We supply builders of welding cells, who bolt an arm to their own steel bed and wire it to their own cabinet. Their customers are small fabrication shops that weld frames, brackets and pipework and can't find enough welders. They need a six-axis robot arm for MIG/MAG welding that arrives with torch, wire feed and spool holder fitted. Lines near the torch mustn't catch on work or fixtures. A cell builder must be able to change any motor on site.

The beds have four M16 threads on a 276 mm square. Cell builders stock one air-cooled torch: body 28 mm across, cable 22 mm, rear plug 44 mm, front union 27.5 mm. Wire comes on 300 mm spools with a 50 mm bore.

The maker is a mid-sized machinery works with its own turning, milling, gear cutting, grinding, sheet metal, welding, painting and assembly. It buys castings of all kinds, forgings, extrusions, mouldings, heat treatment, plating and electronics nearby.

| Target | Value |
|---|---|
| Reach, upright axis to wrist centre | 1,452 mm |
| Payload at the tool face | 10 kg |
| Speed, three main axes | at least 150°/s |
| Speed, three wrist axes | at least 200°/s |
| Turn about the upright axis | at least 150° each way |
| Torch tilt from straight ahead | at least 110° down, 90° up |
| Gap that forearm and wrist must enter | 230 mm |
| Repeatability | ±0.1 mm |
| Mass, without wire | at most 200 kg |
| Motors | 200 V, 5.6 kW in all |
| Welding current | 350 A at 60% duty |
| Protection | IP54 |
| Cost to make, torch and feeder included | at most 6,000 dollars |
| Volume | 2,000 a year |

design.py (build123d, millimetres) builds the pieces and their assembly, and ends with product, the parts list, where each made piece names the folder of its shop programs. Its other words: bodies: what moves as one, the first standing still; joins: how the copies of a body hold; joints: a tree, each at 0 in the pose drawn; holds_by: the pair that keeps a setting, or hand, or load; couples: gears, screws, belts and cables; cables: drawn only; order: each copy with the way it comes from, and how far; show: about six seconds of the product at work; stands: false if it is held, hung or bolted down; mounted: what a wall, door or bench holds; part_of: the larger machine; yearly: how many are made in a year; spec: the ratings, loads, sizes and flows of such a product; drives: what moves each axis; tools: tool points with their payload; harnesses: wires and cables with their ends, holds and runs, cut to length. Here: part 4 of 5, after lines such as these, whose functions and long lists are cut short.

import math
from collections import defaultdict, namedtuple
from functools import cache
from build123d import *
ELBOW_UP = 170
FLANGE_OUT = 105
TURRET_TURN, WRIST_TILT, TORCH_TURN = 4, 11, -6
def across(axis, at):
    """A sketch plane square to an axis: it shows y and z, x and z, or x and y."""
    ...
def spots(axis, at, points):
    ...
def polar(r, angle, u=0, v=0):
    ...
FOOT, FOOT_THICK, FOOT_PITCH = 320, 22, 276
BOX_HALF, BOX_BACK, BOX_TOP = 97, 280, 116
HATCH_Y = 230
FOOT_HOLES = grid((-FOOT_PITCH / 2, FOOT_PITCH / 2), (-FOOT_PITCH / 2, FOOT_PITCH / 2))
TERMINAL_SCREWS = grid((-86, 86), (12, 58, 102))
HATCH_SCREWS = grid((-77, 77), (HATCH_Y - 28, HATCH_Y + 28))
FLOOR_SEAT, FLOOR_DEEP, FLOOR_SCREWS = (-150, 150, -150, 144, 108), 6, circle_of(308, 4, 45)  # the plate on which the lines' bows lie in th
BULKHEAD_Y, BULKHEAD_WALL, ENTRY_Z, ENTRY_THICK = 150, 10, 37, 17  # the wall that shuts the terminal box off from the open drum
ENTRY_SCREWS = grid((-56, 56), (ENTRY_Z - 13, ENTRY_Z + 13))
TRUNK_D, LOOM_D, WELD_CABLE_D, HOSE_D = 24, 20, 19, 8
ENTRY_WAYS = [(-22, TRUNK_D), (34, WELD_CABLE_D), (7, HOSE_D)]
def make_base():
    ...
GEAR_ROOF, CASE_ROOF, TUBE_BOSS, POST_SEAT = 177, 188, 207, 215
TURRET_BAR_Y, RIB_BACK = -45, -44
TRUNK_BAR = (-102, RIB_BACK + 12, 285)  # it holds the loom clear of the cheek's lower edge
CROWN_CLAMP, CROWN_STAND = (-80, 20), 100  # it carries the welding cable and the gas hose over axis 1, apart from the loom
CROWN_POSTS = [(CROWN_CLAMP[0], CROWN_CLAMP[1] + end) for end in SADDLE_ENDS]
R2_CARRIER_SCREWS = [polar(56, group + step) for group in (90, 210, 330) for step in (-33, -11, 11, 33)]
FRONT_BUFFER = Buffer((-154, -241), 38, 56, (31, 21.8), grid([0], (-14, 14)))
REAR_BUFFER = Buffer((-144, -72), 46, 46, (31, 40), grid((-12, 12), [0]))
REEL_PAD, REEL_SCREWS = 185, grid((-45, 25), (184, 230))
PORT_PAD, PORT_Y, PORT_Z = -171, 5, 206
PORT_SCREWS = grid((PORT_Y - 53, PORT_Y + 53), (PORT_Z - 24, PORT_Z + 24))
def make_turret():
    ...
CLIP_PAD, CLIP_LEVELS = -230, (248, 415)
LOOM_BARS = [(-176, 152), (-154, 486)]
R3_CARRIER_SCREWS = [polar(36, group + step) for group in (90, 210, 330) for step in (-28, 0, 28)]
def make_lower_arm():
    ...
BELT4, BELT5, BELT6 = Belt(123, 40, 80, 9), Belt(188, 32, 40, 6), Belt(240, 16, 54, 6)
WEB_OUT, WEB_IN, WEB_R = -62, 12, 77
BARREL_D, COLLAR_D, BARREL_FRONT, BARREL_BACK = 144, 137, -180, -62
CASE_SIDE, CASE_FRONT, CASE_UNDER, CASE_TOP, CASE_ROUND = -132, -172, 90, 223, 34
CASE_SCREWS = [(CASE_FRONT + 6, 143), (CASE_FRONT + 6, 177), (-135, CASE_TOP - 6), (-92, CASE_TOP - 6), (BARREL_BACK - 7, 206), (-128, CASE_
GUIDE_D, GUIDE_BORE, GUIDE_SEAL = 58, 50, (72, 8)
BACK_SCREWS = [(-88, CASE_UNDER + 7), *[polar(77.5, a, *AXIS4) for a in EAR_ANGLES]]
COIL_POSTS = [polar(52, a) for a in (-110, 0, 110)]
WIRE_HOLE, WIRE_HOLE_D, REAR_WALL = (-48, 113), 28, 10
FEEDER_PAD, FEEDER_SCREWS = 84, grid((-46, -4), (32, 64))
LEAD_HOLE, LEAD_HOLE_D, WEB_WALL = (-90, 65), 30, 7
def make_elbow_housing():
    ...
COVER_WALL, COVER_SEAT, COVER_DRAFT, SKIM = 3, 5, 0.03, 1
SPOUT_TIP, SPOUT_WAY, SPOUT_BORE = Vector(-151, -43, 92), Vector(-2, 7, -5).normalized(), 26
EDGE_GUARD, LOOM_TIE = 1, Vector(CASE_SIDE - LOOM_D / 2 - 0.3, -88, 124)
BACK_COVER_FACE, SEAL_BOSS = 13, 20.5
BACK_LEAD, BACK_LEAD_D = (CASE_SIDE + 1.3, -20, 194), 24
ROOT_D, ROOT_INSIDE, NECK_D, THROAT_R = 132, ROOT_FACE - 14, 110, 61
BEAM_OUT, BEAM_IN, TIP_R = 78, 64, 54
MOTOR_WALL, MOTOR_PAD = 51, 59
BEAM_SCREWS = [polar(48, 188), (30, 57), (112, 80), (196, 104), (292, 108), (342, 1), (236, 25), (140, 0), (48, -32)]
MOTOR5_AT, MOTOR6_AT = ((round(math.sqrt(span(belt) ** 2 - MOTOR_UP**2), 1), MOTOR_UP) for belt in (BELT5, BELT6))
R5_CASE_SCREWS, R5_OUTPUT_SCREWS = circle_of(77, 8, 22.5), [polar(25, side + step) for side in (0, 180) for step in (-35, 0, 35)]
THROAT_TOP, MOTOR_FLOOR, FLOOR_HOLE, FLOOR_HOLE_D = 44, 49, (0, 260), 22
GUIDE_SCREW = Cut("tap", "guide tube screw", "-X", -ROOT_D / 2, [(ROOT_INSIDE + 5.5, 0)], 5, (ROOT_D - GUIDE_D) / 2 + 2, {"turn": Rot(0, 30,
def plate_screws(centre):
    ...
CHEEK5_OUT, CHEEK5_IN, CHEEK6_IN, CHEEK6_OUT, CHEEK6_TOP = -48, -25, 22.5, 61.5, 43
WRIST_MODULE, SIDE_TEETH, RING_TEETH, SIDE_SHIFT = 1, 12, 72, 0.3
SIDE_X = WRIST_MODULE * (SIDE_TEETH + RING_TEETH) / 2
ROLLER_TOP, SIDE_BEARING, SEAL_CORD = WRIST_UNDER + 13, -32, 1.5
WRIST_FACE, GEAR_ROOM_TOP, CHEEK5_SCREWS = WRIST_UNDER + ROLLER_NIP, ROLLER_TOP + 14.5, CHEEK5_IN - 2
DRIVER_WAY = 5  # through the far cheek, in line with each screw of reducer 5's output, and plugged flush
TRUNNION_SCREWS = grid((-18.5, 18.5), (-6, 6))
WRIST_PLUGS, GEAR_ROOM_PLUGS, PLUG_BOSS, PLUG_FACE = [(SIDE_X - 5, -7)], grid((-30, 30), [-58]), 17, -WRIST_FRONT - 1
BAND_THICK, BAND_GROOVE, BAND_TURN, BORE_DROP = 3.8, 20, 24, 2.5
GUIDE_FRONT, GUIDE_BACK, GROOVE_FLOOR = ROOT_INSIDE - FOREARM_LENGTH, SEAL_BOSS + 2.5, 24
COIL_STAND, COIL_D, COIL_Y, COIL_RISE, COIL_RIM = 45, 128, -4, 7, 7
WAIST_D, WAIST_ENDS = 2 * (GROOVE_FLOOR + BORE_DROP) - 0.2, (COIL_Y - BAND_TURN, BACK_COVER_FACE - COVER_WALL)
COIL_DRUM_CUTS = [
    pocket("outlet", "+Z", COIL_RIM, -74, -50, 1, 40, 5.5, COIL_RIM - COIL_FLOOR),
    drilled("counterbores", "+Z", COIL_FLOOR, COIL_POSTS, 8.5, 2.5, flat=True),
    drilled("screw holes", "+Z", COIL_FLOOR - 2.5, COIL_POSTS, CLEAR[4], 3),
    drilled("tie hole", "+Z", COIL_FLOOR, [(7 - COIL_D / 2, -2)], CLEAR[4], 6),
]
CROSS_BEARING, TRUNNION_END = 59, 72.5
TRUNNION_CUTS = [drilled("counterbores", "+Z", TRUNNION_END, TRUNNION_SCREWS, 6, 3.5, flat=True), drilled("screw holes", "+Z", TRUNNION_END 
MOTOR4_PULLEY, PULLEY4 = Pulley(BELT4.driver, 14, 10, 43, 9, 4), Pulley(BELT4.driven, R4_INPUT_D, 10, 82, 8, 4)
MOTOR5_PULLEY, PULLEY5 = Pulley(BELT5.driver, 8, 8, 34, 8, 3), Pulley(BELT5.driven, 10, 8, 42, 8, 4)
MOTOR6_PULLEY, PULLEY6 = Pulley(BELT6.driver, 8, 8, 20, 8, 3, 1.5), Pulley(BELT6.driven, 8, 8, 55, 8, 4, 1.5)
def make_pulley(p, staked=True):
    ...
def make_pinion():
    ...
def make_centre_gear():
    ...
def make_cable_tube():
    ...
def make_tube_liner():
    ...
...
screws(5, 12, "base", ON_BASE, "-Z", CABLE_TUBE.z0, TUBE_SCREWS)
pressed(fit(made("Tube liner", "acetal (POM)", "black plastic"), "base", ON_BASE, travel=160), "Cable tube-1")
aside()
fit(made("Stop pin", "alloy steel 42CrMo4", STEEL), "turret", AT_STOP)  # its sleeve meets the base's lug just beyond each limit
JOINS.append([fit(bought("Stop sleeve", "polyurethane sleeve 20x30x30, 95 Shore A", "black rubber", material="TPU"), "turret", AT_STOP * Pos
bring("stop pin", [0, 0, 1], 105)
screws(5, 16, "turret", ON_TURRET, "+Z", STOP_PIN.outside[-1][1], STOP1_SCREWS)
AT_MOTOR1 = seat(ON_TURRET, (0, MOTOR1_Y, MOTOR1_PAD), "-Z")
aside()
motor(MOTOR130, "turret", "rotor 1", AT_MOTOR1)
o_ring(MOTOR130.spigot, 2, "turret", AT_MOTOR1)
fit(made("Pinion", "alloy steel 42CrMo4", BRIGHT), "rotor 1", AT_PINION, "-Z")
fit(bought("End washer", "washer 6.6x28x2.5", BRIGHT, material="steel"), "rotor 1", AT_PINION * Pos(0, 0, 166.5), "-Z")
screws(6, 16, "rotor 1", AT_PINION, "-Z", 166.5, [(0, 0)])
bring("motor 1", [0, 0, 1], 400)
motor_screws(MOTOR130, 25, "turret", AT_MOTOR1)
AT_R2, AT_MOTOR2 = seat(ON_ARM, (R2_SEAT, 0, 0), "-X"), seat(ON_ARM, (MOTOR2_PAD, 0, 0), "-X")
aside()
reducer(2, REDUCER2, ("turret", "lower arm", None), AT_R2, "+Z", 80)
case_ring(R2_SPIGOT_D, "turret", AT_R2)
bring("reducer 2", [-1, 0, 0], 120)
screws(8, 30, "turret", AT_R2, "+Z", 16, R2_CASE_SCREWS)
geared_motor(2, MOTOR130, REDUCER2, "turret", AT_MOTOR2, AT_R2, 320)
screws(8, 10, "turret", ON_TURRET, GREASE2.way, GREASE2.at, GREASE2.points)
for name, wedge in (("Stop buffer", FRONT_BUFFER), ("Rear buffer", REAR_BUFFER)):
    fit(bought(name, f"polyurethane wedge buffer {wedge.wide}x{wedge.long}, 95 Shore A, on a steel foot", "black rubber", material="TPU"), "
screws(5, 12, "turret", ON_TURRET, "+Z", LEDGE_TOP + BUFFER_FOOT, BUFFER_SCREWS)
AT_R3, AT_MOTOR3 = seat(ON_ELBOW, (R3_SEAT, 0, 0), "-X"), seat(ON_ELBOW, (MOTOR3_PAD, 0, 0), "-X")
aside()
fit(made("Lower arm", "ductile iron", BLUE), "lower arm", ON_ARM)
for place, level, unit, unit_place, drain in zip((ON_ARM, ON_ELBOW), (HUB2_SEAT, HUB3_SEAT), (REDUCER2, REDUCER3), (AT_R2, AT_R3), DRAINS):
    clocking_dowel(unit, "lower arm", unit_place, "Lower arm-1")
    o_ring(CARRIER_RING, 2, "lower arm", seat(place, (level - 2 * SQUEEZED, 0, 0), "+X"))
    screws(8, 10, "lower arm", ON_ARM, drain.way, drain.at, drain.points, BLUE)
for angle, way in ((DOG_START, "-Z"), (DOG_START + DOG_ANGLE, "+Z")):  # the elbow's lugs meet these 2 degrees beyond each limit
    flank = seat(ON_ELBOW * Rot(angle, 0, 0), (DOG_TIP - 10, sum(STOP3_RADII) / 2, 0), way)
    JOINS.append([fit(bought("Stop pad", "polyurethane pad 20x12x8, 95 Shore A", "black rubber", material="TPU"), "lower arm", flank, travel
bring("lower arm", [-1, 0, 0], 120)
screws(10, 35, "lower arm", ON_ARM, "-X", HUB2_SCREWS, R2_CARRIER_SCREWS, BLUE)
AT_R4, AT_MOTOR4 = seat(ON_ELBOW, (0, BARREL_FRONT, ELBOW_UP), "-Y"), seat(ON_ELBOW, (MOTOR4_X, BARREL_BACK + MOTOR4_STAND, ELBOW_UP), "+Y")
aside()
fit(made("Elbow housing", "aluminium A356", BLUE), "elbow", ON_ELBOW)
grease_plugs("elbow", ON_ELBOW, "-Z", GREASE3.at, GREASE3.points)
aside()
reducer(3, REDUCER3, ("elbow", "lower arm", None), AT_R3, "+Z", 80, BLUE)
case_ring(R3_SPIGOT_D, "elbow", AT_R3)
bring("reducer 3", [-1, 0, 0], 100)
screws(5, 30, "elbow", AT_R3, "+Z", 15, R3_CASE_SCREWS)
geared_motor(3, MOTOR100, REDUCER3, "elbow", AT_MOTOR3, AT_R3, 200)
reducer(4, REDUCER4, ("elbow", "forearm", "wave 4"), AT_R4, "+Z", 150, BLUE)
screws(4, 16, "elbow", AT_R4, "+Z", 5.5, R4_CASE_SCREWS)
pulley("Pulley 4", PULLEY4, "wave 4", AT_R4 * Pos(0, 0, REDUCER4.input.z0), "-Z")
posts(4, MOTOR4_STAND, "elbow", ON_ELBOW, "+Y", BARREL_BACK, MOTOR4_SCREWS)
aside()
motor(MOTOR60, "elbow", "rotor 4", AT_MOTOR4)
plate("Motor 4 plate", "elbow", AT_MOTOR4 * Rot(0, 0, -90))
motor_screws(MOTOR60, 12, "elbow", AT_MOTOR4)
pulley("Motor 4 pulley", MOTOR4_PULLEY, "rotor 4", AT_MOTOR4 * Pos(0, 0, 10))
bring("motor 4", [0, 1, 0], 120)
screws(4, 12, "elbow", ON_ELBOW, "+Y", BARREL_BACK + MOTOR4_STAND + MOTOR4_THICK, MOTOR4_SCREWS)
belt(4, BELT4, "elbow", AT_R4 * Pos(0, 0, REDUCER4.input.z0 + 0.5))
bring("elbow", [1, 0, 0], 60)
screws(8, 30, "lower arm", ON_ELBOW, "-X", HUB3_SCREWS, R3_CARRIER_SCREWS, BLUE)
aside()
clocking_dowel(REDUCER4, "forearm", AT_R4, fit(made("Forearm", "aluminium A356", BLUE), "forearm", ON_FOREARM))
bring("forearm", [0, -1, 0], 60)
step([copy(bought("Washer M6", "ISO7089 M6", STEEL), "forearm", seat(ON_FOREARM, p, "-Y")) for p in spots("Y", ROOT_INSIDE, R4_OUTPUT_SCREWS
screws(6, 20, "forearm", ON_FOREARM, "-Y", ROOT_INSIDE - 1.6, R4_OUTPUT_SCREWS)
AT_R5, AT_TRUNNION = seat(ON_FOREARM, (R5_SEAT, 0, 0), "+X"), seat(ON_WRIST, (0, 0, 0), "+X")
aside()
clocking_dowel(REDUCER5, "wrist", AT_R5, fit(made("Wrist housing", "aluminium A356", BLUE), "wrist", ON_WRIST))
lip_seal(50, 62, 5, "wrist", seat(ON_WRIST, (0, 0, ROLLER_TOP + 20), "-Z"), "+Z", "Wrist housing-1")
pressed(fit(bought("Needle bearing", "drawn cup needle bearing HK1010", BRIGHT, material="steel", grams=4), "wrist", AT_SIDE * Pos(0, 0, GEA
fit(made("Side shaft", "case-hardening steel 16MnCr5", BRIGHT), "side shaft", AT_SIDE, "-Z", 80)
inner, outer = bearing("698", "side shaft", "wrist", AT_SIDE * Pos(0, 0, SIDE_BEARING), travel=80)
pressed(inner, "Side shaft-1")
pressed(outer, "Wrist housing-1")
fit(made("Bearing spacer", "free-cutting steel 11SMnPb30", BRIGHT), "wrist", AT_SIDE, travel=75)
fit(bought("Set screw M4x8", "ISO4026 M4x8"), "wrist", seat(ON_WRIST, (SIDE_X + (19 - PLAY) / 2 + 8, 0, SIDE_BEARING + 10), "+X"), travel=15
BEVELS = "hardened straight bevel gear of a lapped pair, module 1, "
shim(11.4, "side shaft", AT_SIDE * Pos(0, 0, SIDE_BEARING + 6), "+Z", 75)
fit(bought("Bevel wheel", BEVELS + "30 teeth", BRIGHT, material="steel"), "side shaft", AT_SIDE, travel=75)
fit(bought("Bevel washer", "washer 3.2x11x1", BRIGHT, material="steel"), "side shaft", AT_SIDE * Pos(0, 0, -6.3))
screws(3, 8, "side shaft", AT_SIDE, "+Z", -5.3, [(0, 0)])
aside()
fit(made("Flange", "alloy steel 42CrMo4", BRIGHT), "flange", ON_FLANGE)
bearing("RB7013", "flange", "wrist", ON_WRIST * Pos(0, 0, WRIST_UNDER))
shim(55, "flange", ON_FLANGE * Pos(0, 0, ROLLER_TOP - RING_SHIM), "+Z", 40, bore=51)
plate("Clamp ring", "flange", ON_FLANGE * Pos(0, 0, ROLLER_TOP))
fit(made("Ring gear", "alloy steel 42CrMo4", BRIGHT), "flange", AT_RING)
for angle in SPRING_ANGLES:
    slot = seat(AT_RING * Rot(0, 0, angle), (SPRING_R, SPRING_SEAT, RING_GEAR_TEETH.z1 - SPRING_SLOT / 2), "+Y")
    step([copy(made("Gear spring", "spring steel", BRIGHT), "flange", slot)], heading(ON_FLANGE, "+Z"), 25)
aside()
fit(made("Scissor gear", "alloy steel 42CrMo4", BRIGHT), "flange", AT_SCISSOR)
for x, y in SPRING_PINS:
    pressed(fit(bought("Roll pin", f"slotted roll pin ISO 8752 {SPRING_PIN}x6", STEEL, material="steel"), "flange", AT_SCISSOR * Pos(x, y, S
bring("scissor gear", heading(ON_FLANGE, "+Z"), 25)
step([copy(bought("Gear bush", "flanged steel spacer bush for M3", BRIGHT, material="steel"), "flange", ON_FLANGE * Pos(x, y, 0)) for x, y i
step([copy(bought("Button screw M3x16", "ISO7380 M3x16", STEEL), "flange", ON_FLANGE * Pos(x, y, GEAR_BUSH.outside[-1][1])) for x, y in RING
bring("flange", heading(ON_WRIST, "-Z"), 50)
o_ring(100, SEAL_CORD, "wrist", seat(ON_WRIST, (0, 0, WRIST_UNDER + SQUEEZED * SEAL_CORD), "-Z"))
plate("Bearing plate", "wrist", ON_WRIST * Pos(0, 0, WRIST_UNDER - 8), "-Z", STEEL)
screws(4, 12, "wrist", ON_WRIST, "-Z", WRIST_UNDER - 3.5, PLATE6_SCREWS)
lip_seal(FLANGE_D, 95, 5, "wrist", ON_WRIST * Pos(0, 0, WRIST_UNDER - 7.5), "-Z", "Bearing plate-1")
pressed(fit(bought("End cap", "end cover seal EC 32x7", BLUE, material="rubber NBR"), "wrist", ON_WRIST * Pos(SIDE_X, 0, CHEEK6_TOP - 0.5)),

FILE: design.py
screws(6, 8, "wrist", ON_WRIST, "-Y", -36, WRIST_PLUGS, BLUE)
grease_plugs("wrist", ON_WRIST, "-Y", PLUG_FACE, GEAR_ROOM_PLUGS)
bring("wrist", [0, -1, 0], 160)

# ---------------------------------------------------------------- axis 5: reducer and trunnion go in from the two sides
reducer(5, REDUCER5, ("forearm", "wrist", "wave 5"), AT_R5, "-Z", 50)  # reducers 4 and 5 come sealed and greased, and are set with liquid gasket
screws(3, 12, "forearm", AT_R5, "-Z", -5, R5_CASE_SCREWS)
screws(4, 25, "wrist", ON_WRIST, "+X", CHEEK5_SCREWS, R5_OUTPUT_SCREWS)  # a straight 3 mm blade reaches them through the left beam's empty bearing seat and the driver ways
for spot in spots("X", CHEEK6_IN, R5_OUTPUT_SCREWS):
    pressed(fit(bought("Way plug", f"push-in plug for a {DRIVER_WAY} mm hole", BLUE, material="silicone"), "wrist", seat(ON_WRIST, spot, "+X"), travel=65), "Wrist housing-1")
BEVEL_TURN = 90 + 180 / BEVEL_PINION - (180 / SIDE_TEETH - TORCH_TURN * RING_TEETH / SIDE_TEETH) * BEVEL_WHEEL / BEVEL_PINION
AT_CROSS = seat(ON_WRIST, (SIDE_X, 0, 0), "-X") * Rot(0, 0, BEVEL_TURN)
BELT_FACE = 74  # the wrist pulleys' teeth start here
aside()
fit(made("Trunnion", "steel C45", STEEL), "wrist", AT_TRUNNION)
pressed(bearing("6810", "wrist", "forearm", AT_TRUNNION * Pos(0, 0, BEAM_IN), "-Z")[0], "Trunnion-1")
fit(bought("Support ring", "support washer 50x54x2.5", BRIGHT, material="steel"), "wrist", AT_TRUNNION * Pos(0, 0, CHEEK6_OUT), "-Z", 20)
o_ring(22, SEAL_CORD, "wrist", seat(AT_TRUNNION, (0, 0, CHEEK6_OUT), "-Z"))
# The pinion is pressed into its first bearing while a tube, through the empty second seat, backs the inner ring.
# The second bearing follows under a flat sleeve that bears on both its rings, with the pinion's head and the trunnion on a stepped nest.
GEAR_END_RINGS = bearing("688", "cross shaft", "wrist", AT_TRUNNION * Pos(0, 0, CROSS_BEARING), "-Z")
shim(10.4, "cross shaft", AT_CROSS * Pos(0, 0, SIDE_X - CROSS_BEARING), "+Z", 20)
fit(bought("Bevel pinion", BEVELS + "15 teeth, on an 8 mm shaft", BRIGHT, material="steel"), "cross shaft", AT_CROSS)
PULLEY_END_RINGS = bearing("688", "cross shaft", "wrist", AT_TRUNNION * Pos(0, 0, TRUNNION_END - 5))
for inner, outer in (GEAR_END_RINGS, PULLEY_END_RINGS):
    pressed(inner, "Bevel pinion-1")
    pressed(outer, "Trunnion-1")
bring("trunnion", [1, 0, 0], 50)
screws(3, 14, "wrist", AT_TRUNNION, "+Z", TRUNNION_CUTS[1].at, TRUNNION_SCREWS)
pulley("Pulley 5", PULLEY5, "wave 5", seat(ON_FOREARM, (-BELT_FACE, 0, 0), "-X"))

# ---------------------------------------------------------------- the wrist loom goes in from behind with the guide tube, its motor plugs first
AT_AXIS4 = seat(ON_ELBOW, (0, 0, ELBOW_UP), "+Y")
posts(4, COIL_STAND, "elbow", AT_AXIS4, "+Z", BARREL_BACK, COIL_POSTS)
fit(made("Coil drum", "acetal (POM)", "black plastic"), "elbow", AT_AXIS4)
step([copy(bought("Button screw M4x8", "ISO7380 M4x8", STEEL), "elbow", AT_AXIS4 * Pos(x, y, COIL_DRUM_CUTS[2].at)) for x, y in COIL_POSTS], [0, 1, 0], 12)
aside()
fit(made("Guide tube", "aluminium 6061-T6", "dark grey aluminium"), "forearm", AT_AXIS4)  # on the bench the band is potted into the groove, flush, which shuts the groove against dust
pressed(fit(bought("Band sleeve", "FEP heat-shrink sleeve, wall 0.25", "white plastic", material="PTFE"), "forearm", AT_AXIS4, "-Z", 190), "Guide tube-1")
bring("guide tube", [0, 1, 0], 230)
WRIST_LOOM_LAID = fit(bought("Set screw M5x10", "ISO4026 M5x10"), "forearm", seat(ON_FOREARM * GUIDE_SCREW.more["turn"], (-GUIDE_D / 2 - 10, *GUIDE_SCREW.points[0]), "-X"), travel=40)  # the wrist motors are plugged in just before they go home

AT_MOTOR5, AT_MOTOR6 = seat(ON_FOREARM, (-MOTOR_PAD, *MOTOR5_AT), "-X"), seat(ON_FOREARM, (MOTOR_PAD, *MOTOR6_AT), "+X") * Rot(0, 0, 180)
for axis, place, wheel, spec, belt_x in ((5, AT_MOTOR5, MOTOR5_PULLEY, BELT5, -BELT_FACE - 7), (6, AT_MOTOR6, MOTOR6_PULLEY, BELT6, BELT_FACE + 1)):
    aside()
    motor(MOTOR40, "forearm", f"rotor {axis}", place)
    plate("Wrist motor plate", "forearm", place)
    motor_screws(MOTOR40, 8, "forearm", place)
    pulley(f"Motor {axis} pulley", wheel, f"rotor {axis}", seat(place, (0, 0, BELT_FACE + wheel.wide - MOTOR_PAD), "-Z"), "-Z")
    bring(f"motor {axis}", heading(place, "+Z"), 130)
    screws(4, 10, "forearm", place, "+Z", 3, plate_screws((0, 0)))
    if spec is BELT6:  # its flanges don't let the belt slip on, so this pulley is pushed on with the belt round it
        pulley("Pulley 6", PULLEY6, "cross shaft", seat(AT_CROSS, (0, 0, SIDE_X - BELT_FACE), "-Z"))
    belt(axis, spec, "forearm", seat(ON_FOREARM, (belt_x, 0, 0), "+X"))

# ---------------------------------------------------------------- what holds and ends the wiring
TURRET_POST = 110
TURRET_TIE = riser_bar(Pos(0, TURRET_BAR_Y, POST_SEAT), TURRET_POST)
TRUNK_TIE = tie_bar("turret", seat(ON_TURRET, TRUNK_BAR, "+Y") * Rot(0, 0, 180))
LOOM_TIES = [tie_bar("lower arm", seat(ON_ARM, (x, 0, z), "-X")) for x, z in LOOM_BARS]
LOOMS_LAID = BENCHES[0][-1]["put"][0]

LEAD_GROMMET = grommet(15, LEAD_HOLE_D, WEB_WALL, "elbow", seat(ON_ELBOW, (WEB_IN - WEB_WALL, *LEAD_HOLE), "+X"))
WRIST_GROMMET = grommet(12, WIRE_HOLE_D, REAR_WALL, "elbow", seat(ON_ELBOW, (WIRE_HOLE[0], BARREL_BACK - REAR_WALL, WIRE_HOLE[1]), "+Y"))
FLOOR_GROMMET = grommet(16, FLOOR_HOLE_D, MOTOR_FLOOR - THROAT_TOP, "forearm", seat(ON_FOREARM, (*FLOOR_HOLE, MOTOR_FLOOR), "-Z"))

# ---------------------------------------------------------------- covers
for name, side, way in (("Right cover", -1, "-X"), ("Left cover", 1, "+X")):
    on_gasket = ON_FOREARM * Pos(side * GASKET_FITTED, 0, 0)
    gasket("Cover gasket", "forearm", seat(ON_FOREARM, (side * BEAM_OUT, 0, 0), "+X"), way[0] + "Z")
    fit(made(name, "aluminium A380", BLUE), "forearm", on_gasket, way)
    screws(4, 12, "forearm", on_gasket, way, side * (BEAM_OUT + COVER_SEAT), BEAM_SCREWS, BLUE)
fit(made("Elbow back cover", "aluminium A380", BLUE), "elbow", ON_ELBOW, "+Y")  # the elbow's covers are set with liquid gasket
screws(4, 12, "elbow", ON_ELBOW, "+Y", BARREL_BACK + COVER_SEAT, BACK_SCREWS, BLUE)
lip_seal(GUIDE_D, *GUIDE_SEAL, "elbow", AT_AXIS4 * Pos(0, 0, SEAL_BOSS - GUIDE_SEAL[1]), "+Z", "Elbow back cover-1")  # its lip faces the dust
BACK_GROMMET = grommet(6, BACK_LEAD_D, COVER_WALL, "elbow", seat(ON_ELBOW, BACK_LEAD, "-X") * Pos(0, 0, -COVER_WALL))
LOOM_SEAL = fit(bought("Loom seal", "slit sleeve of closed-cell EPDM foam, bore 20", "black rubber", material="foam"), "elbow", ON_ELBOW, "-X")
aside()
fit(made("Elbow side cover", "aluminium A380", BLUE), "elbow", ON_ELBOW)
JOINS.append([fit(bought("Edge guard", "rubber grommet strip for a 3 mm wall, cut to length", "black rubber", material="rubber CR"), "elbow", ON_ELBOW, "+X", 30), "Elbow side cover-1", "glue"])
bring("side cover", [-1, 0, 0], 60)
screws(4, 12, "elbow", ON_ELBOW, "-X", CASE_SIDE - COVER_SEAT, CASE_SCREWS, BLUE)

# ---------------------------------------------------------------- wire feeder
AT_SHELF = ON_ELBOW * Pos(0, 0, FEEDER_PAD)
FEEDER_THREADS = [thread(6, (*p, FEEDER_FOOT), (*p, FEEDER_FOOT + 14)) for p in FEEDER_FEET] + [thread(EURO_THREAD, (0, FEEDER_NOSE, ELBOW_UP), (0, FEEDER_NOSE + 13, ELBOW_UP), True, 2)]
plate("Feeder bracket", "elbow", AT_SHELF, "+Y", BLACK, 100)
screws(6, 14, "elbow", AT_SHELF, "+Z", SHELF_THICK, FEEDER_SCREWS)
for name, label, level, way in (("Feeder bush", "flanged insulating bush for M6, glass epoxy", 0, -1), ("Feeder washer", "insulating washer 10x26x3, glass epoxy", SHELF_THICK, 1)):  # the feeder's drive is live
    step([copy(bought(name, label, "#8d8d88 plastic", material="FR4"), "elbow", AT_SHELF * Pos(x, y, level)) for x, y in FEEDER_FEET], [0, 0, way], 15)
fit(bought("Feeder", "four-roll robot wire feeder 24 V 80 W with encoder and gas valve", BLACK, grams=5500, threads=FEEDER_THREADS), "elbow", ON_ELBOW, travel=180)
screws(6, 20, "elbow", AT_SHELF, "-Z", -FOOT_INSULATION, FEEDER_FEET)

# ---------------------------------------------------------------- the welding cable and the gas hose touch only rubber where they are held
posts(5, CROWN_STAND, "turret", ON_TURRET, "+Z", POST_SEAT, CROWN_POSTS)
CLAMP_PADS = [("turret", Location((*CROWN_CLAMP, POST_SEAT + CROWN_STAND), 90)), *[("lower arm", seat(ON_ARM, (CLIP_PAD, 0, z), "-X")) for z in CLIP_LEVELS]]
LINE_CLAMPS = {}
for key, (body, pad) in zip(("crown", "low", "high"), CLAMP_PADS):
    plate("Saddle plate", body, pad, travel=12)
    LINE_CLAMPS[key] = saddle_clamp(body, pad * Pos(0, 0, PLATES["Saddle plate"].thick), 12)
LINE_CLAMPS["shelf"] = saddle_clamp("elbow", seat(AT_SHELF, (*SHELF_CLAMP, 0), "-Z"), 8)

# ---------------------------------------------------------------- with all lines laid, the port and the terminal box are shut round them
AT_PORT = across("X", PORT_PAD - 3).location * Pos(PORT_Y, PORT_Z)
plate("Port plate", "turret", seat(AT_PORT, (0, 0, 3), "-Z"), "+Z", BLUE)
plate("Port plate", "turret", AT_PORT, "-Z", BLUE)
screws(5, 10, "turret", ON_TURRET, "-X", PORT_PAD - 3, PORT_SCREWS)
PORT_GROMMETS = [grommet(d, hole, 3, "turret", seat(AT_PORT, (u, 0, 3), "-Z")) for u, d, hole in PORT_WAYS]
AT_ENTRY = ON_BASE * Pos(0, BULKHEAD_Y + ENTRY_THICK / 2, ENTRY_Z)
for turn, holes in ((180, ENTRY_SCREWS[::2]), (0, ENTRY_SCREWS[1::2])):  # what falls down the cable tube stays in the drum, outside this frame
    ENTRY = fit(bought("Entry frame", "half of a split cable entry frame with strain relief, IP54", "black plastic", material="PA6"), "base", AT_ENTRY * Rot(turn, 0, 0), "-Y" if turn else "+Y", 140)
    screws(5, 25, "base", ON_BASE, "+Y", BULKHEAD_Y + ENTRY_THICK, holes)
plate("Floor plate", "base", ON_BASE * Pos(0, 0, FLOOR_DEEP - 2), "-Z")
step([copy("Button screw M4x8", "base", seat(ON_BASE, p, "-Z")) for p in spots("Z", FLOOR_DEEP - 2, FLOOR_SCREWS)], [0, 0, -1], 12)

AT_TERMINALS = ON_BASE * across("Y", BOX_BACK + SPONGE_FITTED + TERMINAL_THICK).location
aside()
plate("Terminal plate", "base", AT_TERMINALS)
sponge_gasket("Terminal gasket", AT_TERMINALS * Pos(0, 0, TERMINAL_THICK), "+Z")
for name, x in zip(("Power socket", "Signal socket"), SOCKET_X):
    fit(bought(name, "heavy-duty connector, size 10B bulkhead housing with two levers, 42 crimp contacts 250 V 10 A", "grey paint", grams=170), "base", seat(AT_TERMINALS, (x, SOCKET_Z, 0), "-Z"))
    screws(4, 8, "base", AT_TERMINALS * Pos(x, SOCKET_Z, 0), "-Z", -4, SOCKET_SCREWS)
for name, label, (d, _, inside, _), spot in (("Welding socket", "panel socket 70-95 mm2 400 A in an insulating body with a square neck", WELD_SOCKET, WELD_SOCKET_AT), *[("Gas inlet", "bulkhead hose coupling", GAS_INLET, spot) for spot in (GAS_INLET_AT, AIR_INLET_AT)]):
    look = "black plastic" if spot is WELD_SOCKET_AT else "brass"
    fit(bought(name, label, look, threads=[thread(d, (0, 0, 0), (0, 0, -inside), True, 1.5)]), "base", seat(AT_TERMINALS, (*spot, 0), "-Z"))
    fit(bought(name + " nut", f"lock nut M{d}x1.5", "brass", threads=[thread(d, (0, 0, 0), (0, 0, 5), False, 1.5)]), "base", AT_TERMINALS * Pos(*spot, TERMINAL_THICK))
fit(bought("Earth washer", "toothed lock washer DIN 6798 M4", "zinc steel", material="steel"), "base", AT_TERMINALS * Pos(*EARTH_AT, TERMINAL_THICK), travel=10)
EARTH_SCREW = screws(4, 6, "base", AT_TERMINALS, "+Z", TERMINAL_THICK + 1, [EARTH_AT], "zinc steel")[0]
bring("terminals", heading(ON_BASE, "+Y"), 60)
TERMINALS_SHUT = screws(5, 12, "base", AT_TERMINALS, "-Z", 0, TERMINAL_SCREWS)[0]  # the welding terminal is then tightened through the open hatch

AT_HATCH, STANDOFF = ON_BASE * Pos(0, HATCH_Y, BOX_TOP + SPONGE_FITTED), 10
aside()
plate("Battery hatch", "base", AT_HATCH, finish=BLUE)
sponge_gasket("Hatch gasket", AT_HATCH, "-Z")
for x, y in BOARD_SCREWS:  # clinched: the sheet flows into the groove under each head
    pressed(fit(bought("Standoff", "blind self-clinching standoff M3x12", "zinc steel", material="steel", threads=[thread(3, (0, 0, 0), (0, 0, 6))]), "base", AT_HATCH * Pos(x, y, -STANDOFF), travel=15), "Battery hatch-1")
fit(made("Battery board", "FR4", "green"), "base", seat(AT_HATCH, (0, 0, -STANDOFF), "-Z"))
screws(3, 6, "base", AT_HATCH, "-Z", -STANDOFF - BOARD_THICK, BOARD_SCREWS)
bring("battery hatch", [0, 0, 1], 45)
screws(4, 10, "base", ON_BASE, "+Z", BOX_TOP + SPONGE_FITTED + 2, HATCH_SCREWS)

# ---------------------------------------------------------------- torch and reel holder
JOINS.append([fit(bought("Dowel", "insulating zirconia dowel pin 4x16", "white plastic", material="ceramic", grams=1.2), "flange", seat(ON_FLANGE, (*TOOL_DOWEL[0], 7.5 - FLANGE_OUT), "-Z"), travel=20), "Flange-1", "glue"])
fit(made("Insulating disc", "phenolic laminate", "#8d8d88 plastic"), "flange", ON_FLANGE, "-Z")
fit(made("Torch mount", "aluminium 6061-T6", "aluminium"), "flange", ON_FLANGE, "-Z")
BUSH = bought("Insulating bush", "insulating screw cup for M4, glass epoxy", "#8d8d88 plastic", material="FR4")  # disc, bushes and dowel keep the welding current out of the bearings
step([copy(BUSH, "flange", ON_FLANGE * Pos(x, y, 0)) for x, y in TOOL_SCREWS], heading(ON_FLANGE, "-Z"), 20)
screws(4, 25, "flange", ON_FLANGE, "-Z", BUSH_SEAT, TOOL_SCREWS)
for k, (x, y) in enumerate(TOOL_SCREWS, 1):  # no earthed screw head is left bare for spatter to reach
    pressed(fit(bought("Cup cap", "press-in cap for an M4 screw cup, glass epoxy", "#8d8d88 plastic", material="FR4"), "flange", ON_FLANGE * Pos(x, y, INSULATING_BUSH.z0), "-Z", 10), f"{BUSH}-{k}")
TORCH = "air-cooled through-arm MIG torch 350 A with collision switch and 35 degree neck"
TORCH_PARTS = [("Torch body", "brass", 380), ("Shock sensor", "aluminium", 260), ("Bellows", "black plastic", 30), ("Sensor stem", "chrome", 70), ("Neck holder", "brass", 200),
               ("Torch neck", "black plastic", 190), ("Nozzle seat", "brass", 55), ("Nozzle", "nickel", 45), ("Contact tip", "copper", 12), ("Shunt strap", "#b4b4b0 plastic", 60), ("Switch plug", "black plastic", 12)]
step([copy(bought(name, TORCH, finish, grams=grams), "flange", ON_FLANGE) for name, finish, grams in TORCH_PARTS], heading(ON_FLANGE, "-Z"), 160)
PIECES["Torch body"]["threads"] = [thread(COUPLING_D, (0, 0, COUPLING_TOP), (0, 0, BODY_TOP), True, 1.5)]
fit(made("Clamp cap", "aluminium 6061-T6", "aluminium"), "flange", ON_FLANGE, "-Y")
screws(5, 20, "flange", ON_FLANGE, "-Y", 9 - CAP_THICK, CLAMP_SCREWS)
JOINS.append(["Clamp cap-1", "Torch body-1", "clamp"])
# The torch cable is a unit of its own and comes in between the beams: its plug backward through the guide tube, its union sleeve down through flange, disc and mount.
EURO_PLUG = bought("Euro plug", "Euro plug of the 350 A through-arm torch cable", "black plastic", grams=220, threads=[thread(EURO_THREAD, (0, 0, FEEDER_NOSE + 10), (0, 0, FEEDER_NOSE), False, 2)])
step([copy(EURO_PLUG, "elbow", AT_AXIS4)], path=[[0, -535, 0], [0, 0, -120]])
fit(bought("Cable sleeve", "insulated union sleeve of the 350 A through-arm torch cable", "black plastic", grams=90, threads=[thread(COUPLING_D, (0, 0, BODY_TOP), (0, 0, COUPLING_TOP + 1), False, 1.5)]), "flange", ON_FLANGE, travel=210)
fit(made("Torch guard", "phenolic laminate", "black plastic"), "flange", ON_FLANGE, (*SWITCH_PLUG, 0))  # it comes in over the plug, square to the torch
step([copy("Button screw M4x8", "flange", seat(ON_FLANGE, p, "-Y")) for p in spots("Y", GUARD_SEAT, GUARD_SCREWS)], heading(ON_FLANGE, "-Y"), 20)

AT_BRACKET = seat(ON_TURRET, (REEL_PAD, 0, 0), "+X")
AT_REEL = AT_BRACKET * Pos(*REEL_AT, BRACKET_THICK)
AT_SHELL = AT_REEL * Rot(0, 0, OUTLET_TURN)
AT_HOSE_POST = seat(AT_BRACKET * Location(upright(0, UPRIGHT_TOP), UPRIGHT_LEAN), (WIRE_TANGENT, 0, BRACKET_THICK + OUTLET_UP), "+Y")
AT_NIPPLE = AT_HOSE_POST * Pos(0, -0.1, NIPPLE_SEAT)
HUB = "insulated spool hub for S300 spools, with drive pin, nut and adjustable friction brake"
HUB_THREADS = [thread(10, (0, 0, 0), (0, 0, 27)), thread(10, (0, 0, REEL_WIDE), (0, 0, REEL_WIDE - 22))]
aside()
plate("Reel bracket", "turret", AT_BRACKET, finish=BLACK)
screws(5, 8, "turret", AT_SHELL, "-Z", -BRACKET_THICK, [(REEL_PEG_R, 0)])  # its tip keeps the inner shell's outlet in line with the nipple
fit(made("Hose post", "phenolic laminate", "black plastic"), "turret", AT_HOSE_POST)
screws(5, 20, "turret", AT_HOSE_POST, "+Z", HOSE_POST_CUTS[0].at, POST_SCREWS)
for u, v in POST_SCREWS:
    fit(bought("Nut M5", "ISO4032 M5", STEEL), "turret", seat(AT_HOSE_POST, (u, v, -BRACKET_THICK), "-Z"), travel=12)
fit(bought("Hose nipple", "bell-mouthed end nipple of the wire hose, with a collet for its jacket", "brass", material="brass"), "turret", AT_NIPPLE)
fit("Set screw M4x6", "turret", seat(AT_HOSE_POST, (0, NIPPLE_HEAD / 2 - 0.2 + 6, NIPPLE_SCREW.points[0][1]), "+Y"), travel=12)
step([copy(made("Reel cover", "PETG", "clear"), "turret", AT_SHELL * Pos(0, 0, REEL_PLAY))], [1, 0, 0], 130)
step([
    copy(bought("Hub axle", HUB, "zinc steel", material="steel", threads=HUB_THREADS), "turret", AT_REEL),
    copy(bought("Spool hub", HUB, "black plastic", material="PA6", threads=[thread(SPOOL_BORE, (0, 0, REEL_WIDE - 3), (0, 0, SPOOL_WIDE), True, 2)]), "spool", AT_REEL),
    copy(bought("Spool nut", HUB, "black plastic", material="PA6", threads=[thread(SPOOL_BORE, (0, 0, 0), (0, 0, SPOOL_NUT), False, 2)]), "spool", AT_REEL * Pos(0, 0, SPOOL_SEAT + SPOOL_WIDE)),
], [1, 0, 0])
screws(10, 30, "turret", AT_REEL, "-Z", -BRACKET_THICK, [(0, 0)])
fit("Reel cover", "turret", seat(AT_SHELL, (0, 0, REEL_WIDE - REEL_PLAY), "-Z"), "-Z")
fit(bought("Reel washer", "large washer 10.5x30x2.5", "zinc steel", material="steel"), "turret", AT_REEL * Pos(0, 0, REEL_WIDE))
screws(10, 20, "turret", AT_REEL, "+Z", REEL_WIDE + 2.5, [(0, 0)])
bring("reel holder", [1, 0, 0], 40)
screws(8, 16, "turret", AT_BRACKET, "+Z", BRACKET_THICK, REEL_SCREWS)

ANCHOR_SEAT = FOOT_THICK + 1  # the anchors are drawn as far as the face of the bed that they go into
for x, y in FOOT_HOLES:
    way_in = [[0, 0, 55], point(ON_BASE, 2 * x, 0, 0)]
    step([copy(bought("Anchor washer", "ISO7089 M16", "zinc steel"), "base", ON_BASE * Pos(x, y, FOOT_THICK - 2))], path=way_in)
    step([copy(bought("Anchor screw", "socket head anchor screw M16, class 12.9", STEEL, material="steel", hosted=True, threads=[thread(16, (0, 0, 0), (0, 0, -ANCHOR_SEAT), True)]), "base", ON_BASE * Pos(x, y, ANCHOR_SEAT))], path=way_in)


# ---------------------------------------------------------------- harnesses
ENCODER_BUS = ["+5V", "GND", *[f"SD{axis}{pole}" for axis in range(1, 7) for pole in "PN"], "SCREEN"]
# The feeder's power, its encoder and the torch's sensing each have a screened cable and a plug of their own; each drain wire has a contact, and is earthed in the cabinet.
FEEDER_CORES = [("FEED+", "red 0.5 mm2", 3.3), ("FEED-", "black 0.5 mm2", 3.3), ("GAS+", "brown", 0.3), ("GAS-", "blue", 0.3), ("FEEDSCREEN", "green", 0.02)]
TACHO_CORES = [("TACHO5V", "pink", 0.05), ("TACHOA", "white", 0.01), ("TACHO0V", "grey", 0.05), ("TACHOB", "yellow", 0.01), ("TACHOSCREEN", "green", 0.02)]
SHOCK_CORES = [("SHOCK1", "brown", 0.02), ("SHOCK2", "white", 0.02), ("TOUCH", "blue", 0.02), ("ARC", "black", 0.02), ("SENSESCREEN", "green", 0.02)]

# Each axis: motor, its copy and place, the phase wire and its amps, the brake wire and its amps.
SERVOS = {1: (MOTOR130, 1, AT_MOTOR1, "1.5 mm2", 7.5, "AWG24", 0.9), 2: (MOTOR130, 2, AT_MOTOR2, "1.5 mm2", 7.5, "AWG24", 0.9), 3: (MOTOR100, 1, AT_MOTOR3, "AWG18", 4.2, "AWG24", 0.7),
          4: (MOTOR60, 1, AT_MOTOR4, "AWG22", 2.6, "AWG24", 0.3), 5: (MOTOR40, 1, AT_MOTOR5, "AWG22", 1.1, "AWG24", 0.3), 6: (MOTOR40, 2, AT_MOTOR6, "AWG22", 1.1, "AWG24", 0.3)}
PLUG_EXITS = {1: [0, -1, 0], 2: [0, 0, -1], 3: [0, 0, -1]}


def encoder_nets(axis):
    return ["+5V", "GND", f"SD{axis}P", f"SD{axis}N", "VBAT", "GND", "SCREEN"]


def end(on, by, place, at, out, **more):
    return {"on": on, "by": by, "at": point(place, *at), "out": heading(place, out), **more}


def hold(place, at, along, **how):
    return {**how, "at": point(place, *at), "along": heading(place, along)}


def bar_place(bar):
    name, number = bar.split("-")
    return PLACES[name][int(number) - 1]


def tie(bar, d):
    """A cable tie round a tie bar's tongue and the bundle that lies on it."""
    return hold(bar_place(bar), (0, TONGUE, 2.2 + d / 2), "+Y", tie=bar)


def clamped(cushion, k):
    return hold(bar_place(cushion), (CUSHION_WAYS[k][0], 0, CUSHION_HIGH / 2), "+Y", by=cushion, after=cushion)


def edge_tie(bar, d):
    """A cable tie round a riser bar and the bundle that lies along its edge."""
    return hold(bar_place(bar), (0, -RISER_HALF - 0.2 - d / 2, 2), "+X", tie=bar)


def led(place, *points):
    return [point(place, *p) for p in points]


def covered(cover, *via):
    return {"via": list(via), "cover": cover}


def motor_wires(axis, start, first, finish, last):
    """Phases, earth and brake of one axis, from the pins after `first` to those after `last`."""
    phase, amps, coil, coil_amps = SERVOS[axis][3:]
    leads = [(f"U{axis}", phase, "red", amps), (f"V{axis}", phase, "white", amps), (f"W{axis}", phase, "black", amps), ("PE", phase, "green-yellow", 0), (f"BRAKE{axis}+", coil, "brown", coil_amps), (f"BRAKE{axis}-", coil, "blue", coil_amps)]
    return [[net, f"{start}.{first + k}", f"{finish}.{last + k}", f"{size} flex {colour}", load] for k, (net, size, colour, load) in enumerate(leads, 1)]


def motor_cable(axis, start, first, finish):
    """The same leads as one cable, with 600 V ETFE cores in a polyurethane jacket."""
    cores = [[net, a.split(".")[1], b.split(".")[1], wire.split()[-1], amps] for net, a, b, wire, amps in motor_wires(axis, start, first, finish, 0)]
    return {"kind": "6x0.14 600 V robot cable", "d": BAND_THICK, "from": start, "to": finish, "cores": cores}


def encoder_cable(axis, start, first, finish, last):
    """Three twisted pairs, and the screen's drain wire on a pin of its own."""
    cores = [[net, str(first + k), str(last + k), colour, 0.12 if k < 3 else 0.02] for k, (net, colour) in enumerate(zip(encoder_nets(axis), ("red", "black", "white", "blue", "orange", "grey", "green")), 1)]
    return {"kind": "7x0.08 screened twisted-pair robot cable", "d": 3.8, "from": start, "to": finish, "cores": cores}


def motor_ends(axis):
    m, n, place = SERVOS[axis][:3]
    more = {"keyed": f"marker sleeve {axis}", **({"exit": PLUG_EXITS[axis]} if axis in PLUG_EXITS else {})}
    plugs = ("M17 6", "M12 8") if m.frame > 60 else ("Micro-Fit 2x3", "Micro-Fit 2x4")
    return {f"{key}{axis}": end(f"Servo {m.frame} {part}-{n}", plug, place, mouth, "+X", **more) for key, part, mouth, plug in zip("me", ("stator", "encoder"), motor_sockets(m), plugs)}


def wrist_plugs(out, other):
    """The two plug pairs under the elbow's side cover, at which the wrist loom comes off."""
    return {key: {"by": plug, "body": "elbow", "at": point(ON_ELBOW, -140, y, 168), "out": heading(ON_ELBOW, out), "row": [1, 0, 0], "mates": f"{other}.{key}"}
            for key, plug, y in (("motors", "Micro-Fit 2x6", -136), ("encoders", "Micro-Fit 2x7", -149))}


LOOM_COVER, ARM_AXES, WRIST_AXES = "grey sleeve", (1, 2, 3, 4), (5, 6)
SIGNAL_CABLE = "5x0.14 screened twisted-pair robot cable"
ENDS = {
    **{key: end("Terminal plate-1", "heavy-duty 42", AT_TERMINALS, (x, SOCKET_Z, SOCKET_DEEP), "+Z", drawn=f"{key.title()} socket-1", amps=10, keyed=key + " coding pins") for key, x in zip(("power", "signal"), SOCKET_X)},
    "earth": end(EARTH_SCREW, "ring M4", AT_TERMINALS, (*EARTH_AT, TERMINAL_THICK + 1), "-Y"),
    "bus": {"board": "Battery board-1", "ref": "J1"},
    **{f"b{axis}": {"board": "Battery board-1", "ref": f"J{axis + 1}", "keyed": f"marker sleeve {axis}"} for axis in SERVOS},
    "feeder": end("Feeder-1", "M12 power 5", ON_ELBOW, FEEDER_SOCKET, "-Y", exit=[-1, 0, 0], after="Feeder-1"),
    "air": end("Gas inlet-2", "fitting", AT_TERMINALS, (*AIR_INLET_AT, GAS_INLET[2]), "+Z", after=TERMINALS_SHUT),
    "blast": end("Feeder-1", "fitting", ON_ELBOW, FEEDER_AIR, "-Y", after="Feeder-1"),
    **{key: end("Feeder-1", "M12 5", ON_ELBOW, mouth, "+X", exit=heading(ON_ELBOW, (0, -2, -1)), after="Feeder-1", keyed=coding) for key, mouth, coding in (("shock", SHOCK_SOCKET, "A-coded"), ("tacho", TACHO_SOCKET, "B-coded"))},
    **{key: plug for axis in ARM_AXES for key, plug in motor_ends(axis).items()},
    **wrist_plugs("+Z", "Wrist loom"),
}
WIRES = [["PE", "power.42", "earth.1", "AWG14 flex green-yellow"]]
BUS_CORES = [[net, str(k), str(k), ("red", "black", "white", "blue")[k - 1 if k < 3 else 3 - k % 2], 0.72 if k < 3 else 0.02] for k, net in enumerate(ENCODER_BUS[:-1], 1)]
CABLES = [{"kind": kind, "d": d, "from": "signal", "to": key, "cores": [[net, str(first + k), str(k), colour, amps] for k, (net, colour, amps) in enumerate(cores, 1)]}
          for key, kind, d, first, cores in (("feeder", "5x0.34 screened robot cable", 6, 21, FEEDER_CORES), ("tacho", SIGNAL_CABLE, 4.2, 14, TACHO_CORES), ("shock", SIGNAL_CABLE, 4.2, 35, SHOCK_CORES))]
CABLES.append({"kind": "15x0.14 screened twisted-pair cable", "d": 6.6, "from": "signal", "to": "bus", "cores": [*BUS_CORES, ["SCREEN", "42", str(len(ENCODER_BUS)), "green", 0.02]]})
CABLES.append({"kind": "black PU hose 8x5", "d": HOSE_D, "from": "air", "to": "blast"})
for axis in ARM_AXES:
    WIRES += motor_wires(axis, "power", 6 * (axis - 1), f"m{axis}", 0)
    CABLES.append(encoder_cable(axis, f"b{axis}", 0, f"e{axis}", 0))
for k, axis in enumerate(WRIST_AXES):
    WIRES += motor_wires(axis, "power", 6 * (axis - 1), "motors", 6 * k)
    CABLES.append(encoder_cable(axis, f"b{axis}", 0, "encoders", 7 * k))


def entry(k):
    return hold(AT_ENTRY, (ENTRY_WAYS[k][0], 0, 0), "-Y", by=ENTRY, after=ENTRY)


def port(k):
    return hold(AT_PORT, (PORT_WAYS[k][0], 0, 0), "-Z", by=PORT_GROMMETS[k], after=PORT_GROMMETS[k])


WALL_HOLD = hold(ON_ELBOW, (WIRE_HOLE[0], BARREL_BACK - 4, WIRE_HOLE[1]), "+Y", by=WRIST_GROMMET, after=WRIST_GROMMET)  # the wrist loom and the feeder's lead fill it together
# The greased coil lies in 3.1 turns; it would have 2.3 against the drum and 3.8 tight on the tube, and axis 4 takes it from 2.6 to 3.65.
BAND_UP, COIL_IN, COIL_OUT = GROOVE_FLOOR + BAND_THICK / 2 + 0.1, WAIST_D / 2 + 4.7, COIL_D / 2 - 6
COIL_START, COIL_END, COIL_LENGTH = 180, 3 * 360 + 270 - math.degrees(BAND_TURN / COIL_IN), 800
COIL_WAY = [(*polar(COIL_OUT + (COIL_IN - COIL_OUT) * k / 25, COIL_START + (COIL_END - COIL_START) * k / 25), COIL_Y + COIL_RISE * k / 25) for k in range(1, 25)]
BAND_BEND = [(*polar(COIL_IN, 270 + math.degrees(x / COIL_IN), 0, BORE_DROP), y) for x, y in (polar(BAND_TURN, a, -BAND_TURN, COIL_Y - BAND_TURN) for a in (66, 45, 22))]
# Through axis 1 each line lies free in a sleeve of its own: in a bow on the floor plate, up the lined tube and over an arch in the turret, which spreads its twist.
HARNESSES = [{
    "name": "Arm loom", "after": LOOMS_LAID, "ends": ENDS, "wires": WIRES, "cables": CABLES,
    "holds": {
        "base": entry(0),
        "rib": tie(TRUNK_TIE, TRUNK_D),
        "turret": edge_tie(TURRET_TIE, 12),
        "port": port(0),
        "shoulder": tie(LOOM_TIES[0], LOOM_D),
        "arm": tie(LOOM_TIES[1], LOOM_D),
        "spout": hold(ON_ELBOW, SPOUT_TIP, LOOM_TIE - SPOUT_TIP, by=LOOM_SEAL, after=LOOM_SEAL),
        "elbow": hold(ON_ELBOW, LOOM_TIE, (0, -7, 4), tie="Elbow housing-1"),
        "web": hold(ON_ELBOW, (WEB_IN - 2, *LEAD_HOLE), "+X", by=LEAD_GROMMET, after=LEAD_GROMMET),
        "wall": WALL_HOLD,
        "cover": hold(ON_ELBOW, BACK_LEAD, "-X", by=BACK_GROMMET, after=BACK_GROMMET),
    },

    "runs": [
        ["power", 170, "base"], ["signal", 170, "base"], ["air", 160, "base"],
        ["power", 90, "earth"],
        ["signal", 200, *led(ON_BASE, (14, 215, 45), (-10, 196, 24), (-36, 228, 34)), "bus"],  # the board's leads let the hatch be lifted out and turned over
        *[[f"b{axis}", 170, *led(ON_BASE, (x, 228, 30)), "base"] for axis, x in zip(SERVOS, (-56, -42, -4, 8, 18, 26))],
        covered(LOOM_COVER, "base", 1060, *led(ON_BASE, (-52, 80, 30), (-110, 0, 22), (-90, -80, 18), (-30, -64, 18), (-10, -4, 100)), *led(ON_TURRET, (4, -10, 300), (10, -14, 390), (-44, -18, 445), (-100, -24, 390)), "rib"),
        covered("braid", "rib", 222, *led(ON_TURRET, (-80, -22, 243), (-46, -28, 260), (-43, -50, 298)), "turret"),
        covered("braid", "turret", 240, *led(ON_TURRET, (80, -45, 330)), "m1"),
        ["turret", 225, *led(ON_TURRET, (70, -30, 360)), "e1"],
        covered("braid", "turret", 135, "m2"), ["turret", 185, "e2"],
        covered(LOOM_COVER, "rib", 135, "port"),
        covered(LOOM_COVER, "port", 478, *led(ON_TURRET, (-208, -55, 220), (-208, -135, 320), (-204, -170, 450)), "shoulder"),
        covered(LOOM_COVER, "shoulder", 342, *led(ON_ARM, (-190, 0, 300), (-180, 0, 420)), "arm"),
        covered(LOOM_COVER, "arm", 335, *led(ON_ELBOW, (-186, 0, -70), (-225, 4, -10), (-200, 28, 38)), "spout", 56, "elbow"),
        ["elbow", 120, *led(ON_ELBOW, (-135, -122, 128), (-112, -125, 108)), "m4"],
        ["elbow", 120, *led(ON_ELBOW, (-138, -122, 128), (-115, -146, 108)), "e4"],
        ["elbow", 125, *led(ON_ELBOW, (-142, -112, 160), (-141, -120, 196)), "motors"],
        ["elbow", 150, *led(ON_ELBOW, (-142, -110, 160), (-141, -125, 202)), "encoders"],
        covered("ties", "elbow", 210, *led(ON_ELBOW, (-128, -122, 126), (-75, -126, 112), (-36, -105, 82)), "web"),
        covered("sleeve", "web", 345, *led(ON_ELBOW, (44, -84, 25), (44, -55, -55), (40, 30, -78), (36, 90, -52)), "m3"),
        ["web", 335, *led(ON_ELBOW, (60, -80, 30), (84, -52, -50), (95, 25, -72), (97, 72, -48)), "e3"],
        ["web", 300, *led(ON_ELBOW, (70, -62, 72), (128, 5, 126)), "shock"],
        ["web", 285, *led(ON_ELBOW, (72, -66, 66), (128, 5, 102)), "tacho"],
        ["web", 212, *led(ON_ELBOW, (58, -64, 72), (56, 10, 92)), "blast"],
        ["elbow", 168, *led(ON_ELBOW, (-126, -120, 130), (-72, -120, 120)), "wall"],
        ["wall", 178, *led(ON_ELBOW, (-62, -30, 120), (-78, -6, 155), (-96, -6, 188)), "cover", 185, *led(ON_ELBOW, (-166, -4, 196), (-146, 32, 206)), "feeder"],
    ],
}, {
    "name": "Wrist loom", "after": "Guide tube-1",
    "ends": {**wrist_plugs("-Z", "Arm loom"), **{key: plug for axis in WRIST_AXES for key, plug in motor_ends(axis).items()}},
    "cables": [motor_cable(axis, "motors", 6 * k, f"m{axis}") for k, axis in enumerate(WRIST_AXES)] + [encoder_cable(axis, "encoders", 7 * k, f"e{axis}", 0) for k, axis in enumerate(WRIST_AXES)],
    "holds": {
        "wall": WALL_HOLD,
        "drum": hold(AT_AXIS4, (*polar(COIL_OUT, COIL_START), COIL_Y + COIL_RISE), (*polar(1, COIL_START + 110), 0), tie="Coil drum-1", after=WRIST_LOOM_LAID),
        "hub": hold(AT_AXIS4, (*polar(COIL_IN, COIL_END, 0, BORE_DROP), COIL_Y), (*polar(1, COIL_END + 100), 0), by="glue", on="Guide tube-1"),
        **{key: hold(AT_AXIS4, (0, -BAND_UP, y), "-Z", row=[1, 0, 0], by="glue", on="Guide tube-1") for key, y in (("groove", COIL_Y - BAND_TURN), ("root", GUIDE_FRONT + 3))},
        "neck": hold(ON_FOREARM, (0, ROOT_INSIDE - 14, BAND_UP), "-Y", row=[1, 0, 0], body="forearm"),
        "floor": hold(ON_FOREARM, (*FLOOR_HOLE, THROAT_TOP + 1), "+Z", by=FLOOR_GROMMET, after=FLOOR_GROMMET),
    },
    "runs": [
        ["motors", 165, *led(ON_ELBOW, (-126, -132, 120), (-78, -120, 118)), "wall"],
        ["encoders", 175, *led(ON_ELBOW, (-126, -138, 118), (-78, -122, 116)), "wall"],
        ["wall", 116, *led(ON_ELBOW, (-56, -24, 116), (-68, -2, 145)), "drum"],
        covered("braid", "drum", COIL_LENGTH, *led(AT_AXIS4, *COIL_WAY), "hub"),
        ["hub", 38, *led(AT_AXIS4, *BAND_BEND), "groove"],
        covered("bonded", "groove", COIL_Y - BAND_TURN - GUIDE_FRONT - 3, "root", 17, "neck"),
        covered("conduit 12", "neck", 205, *led(ON_FOREARM, (0, 370, 34), (0, 290, 18)), "floor"),
        *[["floor", 100, *led(ON_FOREARM, (x / 2, 268, 96)), key] for key, x in (("m5", -21), ("e5", 30))],
        *[["floor", 105, *led(ON_FOREARM, (x / 2, 246, 96)), key] for key, x in (("m6", 21), ("e6", -30))],
    ],
}]

# From hold to hold: the free length, and where the fitter leads the line.
WELD_WAY = ["inlet", 100, "base", 760, *led(ON_BASE, (62, 90, 24), (124, 20, 17), (106, -58, 17), (46, -42, 20), (14, -2, 62), (13, 0, 130)), *led(ON_TURRET, (8, 6, 260)), "crown", 180,
            "port", 595, *led(ON_TURRET, (-224, -24, 200), (-240, -120, 290), (-254, -170, 480)), "low", 169,
            "high", 540, *led(ON_ELBOW, (-205, 70, -130), (-120, 150, -110), (-50, 130, -10), (-18, 150, 66)), "shelf", 300, "feeder"]
GAS_WAY = ["inlet", 130, "base", 680, *led(ON_BASE, (30, 90, 16), (80, 45, 12), (88, -10, 12), (42, -10, 18), (10, 16, 62), (4, 19, 130)), *led(ON_TURRET, (4, 20, 270), (-26, 28, 330)), "crown", 180,
           "port", 600, *led(ON_TURRET, (-232, 12, 226), (-252, -90, 310), (-246, -155, 480)), "low", 169,
           "high", 585, *led(ON_ELBOW, (-198, 80, -138), (-105, 160, -115), (-34, 135, -12), (-2, 150, 68)), "shelf", 250, "feeder"]
# The welding cable is four fine-stranded cores that lie loose in a closed sleeve, so that it twists and flexes as one of them does; each end is crimped in one 70 mm2 ferrule.
WELD_CORES = [["WELD", "inlet.1", "feeder.1", "16 mm2 flex silicone black", 270 / 4]] * 4
for k, (name, socket, by, inlet, mouth, way, line) in enumerate((
    ("Welding cable", "Welding socket-1", "screw", (*WELD_SOCKET_AT, WELD_SOCKET[2]), FEEDER_WELD, covered("sleeve", *WELD_WAY), {"wires": WELD_CORES}),
    ("Gas hose", "Gas inlet-1", "fitting", (*GAS_INLET_AT, GAS_INLET[2]), FEEDER_GAS, GAS_WAY, {"cables": [{"kind": "black PU hose 8x5", "d": HOSE_D, "from": "inlet", "to": "feeder"}]}),
), 1):
    HARNESSES.append({
        "name": name, "after": "Feeder-1",
        "ends": {"inlet": end(socket, by, AT_TERMINALS, inlet, "+Z", after=TERMINALS_SHUT), "feeder": end("Feeder-1", by, ON_ELBOW, mouth, "+Y")},
        "holds": {"base": entry(k), "port": port(k), **{key: clamped(cushion, k - 1) for key, cushion in LINE_CLAMPS.items()}},
        "runs": [way],
        **line,
    })


def copies(name, piece):
    return [place * piece for place in PLACES[name]]


if __name__ == "__main__":
    assembly = Compound(children=[
        *copies("Base", make_base()),  # Base
        *copies("Dowel 8x20", make_dowel(REDUCER1.dowel)),  # Dowel 8x20
        *copies("Set screw M12x12", make_set_screw(12, 12)),  # Set screw M12x12
        *copies("O-ring 70x2", make_o_ring(70, 2)),  # O-ring 70x2
        *copies("Turret", make_turret()),  # Turret
        *copies("Screw M8x10", make_screw(8, 10)),  # Screw M8x10
        *copies("Lip seal 60", make_lip_seal(60, 80, 8)),  # Lip seal 60
        *copies("Reducer 1 case", make_reducer_case(REDUCER1)),  # Reducer 1 case
        *copies("Reducer 1 output", make_reducer_output(REDUCER1)),  # Reducer 1 output
        *copies("Reducer 1 input", make_reducer_input(REDUCER1)),  # Reducer 1 input
        *copies("O-ring 178x2.5", make_o_ring(178, 2.5)),  # O-ring 178x2.5
        *copies("Centre gear", make_centre_gear()),  # Centre gear
        *copies("Screw M5x14", make_screw(5, 14)),  # Screw M5x14
        *copies("Bearing 6814 inner", make_race(*BEARINGS["6814"][:3], True)),  # Bearing 6814 inner
        *copies("Bearing 6814 outer", make_race(*BEARINGS["6814"][:3], False)),  # Bearing 6814 outer
        *copies("Screw M8x35", make_screw(8, 35)),  # Screw M8x35
        *copies("Screw M10x35", make_screw(10, 35)),  # Screw M10x35
        *copies("Cable tube", make_cable_tube()),  # Cable tube
        *copies("O-ring 60x2", make_o_ring(60, 2)),  # O-ring 60x2
        *copies("Screw M5x12", make_screw(5, 12)),  # Screw M5x12
        *copies("Tube liner", make_tube_liner()),  # Tube liner
        *copies("Stop pin", make_stop_pin()),  # Stop pin
        *copies("Stop sleeve", make_ring(20.05, 30, 30)),  # Stop sleeve
        *copies("Screw M5x16", make_screw(5, 16)),  # Screw M5x16
        *copies("Servo 130 stator", make_stator(MOTOR130)),  # Servo 130 stator
        *copies("Servo 130 rotor", make_rotor(MOTOR130)),  # Servo 130 rotor

        *copies("Servo 130 brake", make_brake(MOTOR130)),  # Servo 130 brake
        *copies("Servo 130 encoder", make_encoder(MOTOR130)),  # Servo 130 encoder
        *copies("O-ring 110x2", make_o_ring(110, 2)),  # O-ring 110x2
        *copies("Pinion", make_pinion()),  # Pinion
        *copies("End washer", make_ring(6.6, 28, 2.5)),  # End washer
        *copies("Screw M6x16", make_screw(6, 16)),  # Screw M6x16
        *copies("Screw M8x25", make_screw(8, 25)),  # Screw M8x25
        *copies("Reducer 2 case", make_reducer_case(REDUCER2)),  # Reducer 2 case
        *copies("Reducer 2 output", make_reducer_output(REDUCER2)),  # Reducer 2 output
        *copies("O-ring 156x2.5", make_o_ring(156, 2.5)),  # O-ring 156x2.5
        *copies("Screw M8x30", make_screw(8, 30)),  # Screw M8x30
        *copies("Reducer 2 input", make_reducer_input(REDUCER2)),  # Reducer 2 input
        *copies("Screw M6x25", make_screw(6, 25)),  # Screw M6x25
        *copies("Screw M8x20", make_screw(8, 20)),  # Screw M8x20
        *copies("Stop buffer", make_buffer(FRONT_BUFFER)),  # Stop buffer
        *copies("Rear buffer", make_buffer(REAR_BUFFER)),  # Rear buffer
        *copies("Lower arm", make_lower_arm()),  # Lower arm
        *copies("O-ring 40x2", make_o_ring(40, 2)),  # O-ring 40x2
        *copies("Painted screw M8x10", make_screw(8, 10)),  # Painted screw M8x10
        *copies("Stop pad", make_stop_pad()),  # Stop pad
        *copies("Painted screw M10x35", make_screw(10, 35)),  # Painted screw M10x35
        *copies("Elbow housing", make_elbow_housing()),  # Elbow housing
        *copies("Set screw M6x8", make_set_screw(6, 8)),  # Set screw M6x8
        *copies("Reducer 3 case", make_reducer_case(REDUCER3)),  # Reducer 3 case
        *copies("Reducer 3 output", make_reducer_output(REDUCER3)),  # Reducer 3 output
        *copies("O-ring 109x2.5", make_o_ring(109, 2.5)),  # O-ring 109x2.5
        *copies("Screw M5x30", make_screw(5, 30)),  # Screw M5x30
        *copies("Servo 100 stator", make_stator(MOTOR100)),  # Servo 100 stator
        *copies("Servo 100 rotor", make_rotor(MOTOR100)),  # Servo 100 rotor
        *copies("Servo 100 brake", make_brake(MOTOR100)),  # Servo 100 brake
        *copies("Servo 100 encoder", make_encoder(MOTOR100)),  # Servo 100 encoder
        *copies("O-ring 95x2", make_o_ring(95, 2)),  # O-ring 95x2
        *copies("Reducer 3 input", make_reducer_input(REDUCER3)),  # Reducer 3 input
        *copies("Reducer 4 case", make_reducer_case(REDUCER4)),  # Reducer 4 case
        *copies("Reducer 4 output", make_reducer_output(REDUCER4)),  # Reducer 4 output
        *copies("Reducer 4 input", make_reducer_input(REDUCER4)),  # Reducer 4 input
        *copies("Screw M4x16", make_screw(4, 16)),  # Screw M4x16
        *copies("Pulley 4", make_pulley(PULLEY4)),  # Pulley 4
        *copies("Set screw M4x6", make_set_screw(4, 6)),  # Set screw M4x6
        *copies("Servo 60 stator", make_stator(MOTOR60)),  # Servo 60 stator
        *copies("Servo 60 rotor", make_rotor(MOTOR60)),  # Servo 60 rotor
        *copies("Servo 60 brake", make_brake(MOTOR60)),  # Servo 60 brake
        *copies("Servo 60 encoder", make_encoder(MOTOR60)),  # Servo 60 encoder
        *copies("Motor 4 plate", make_plate("Motor 4 plate")),  # Motor 4 plate
        *copies("Motor 4 pulley", make_pulley(MOTOR4_PULLEY)),  # Motor 4 pulley
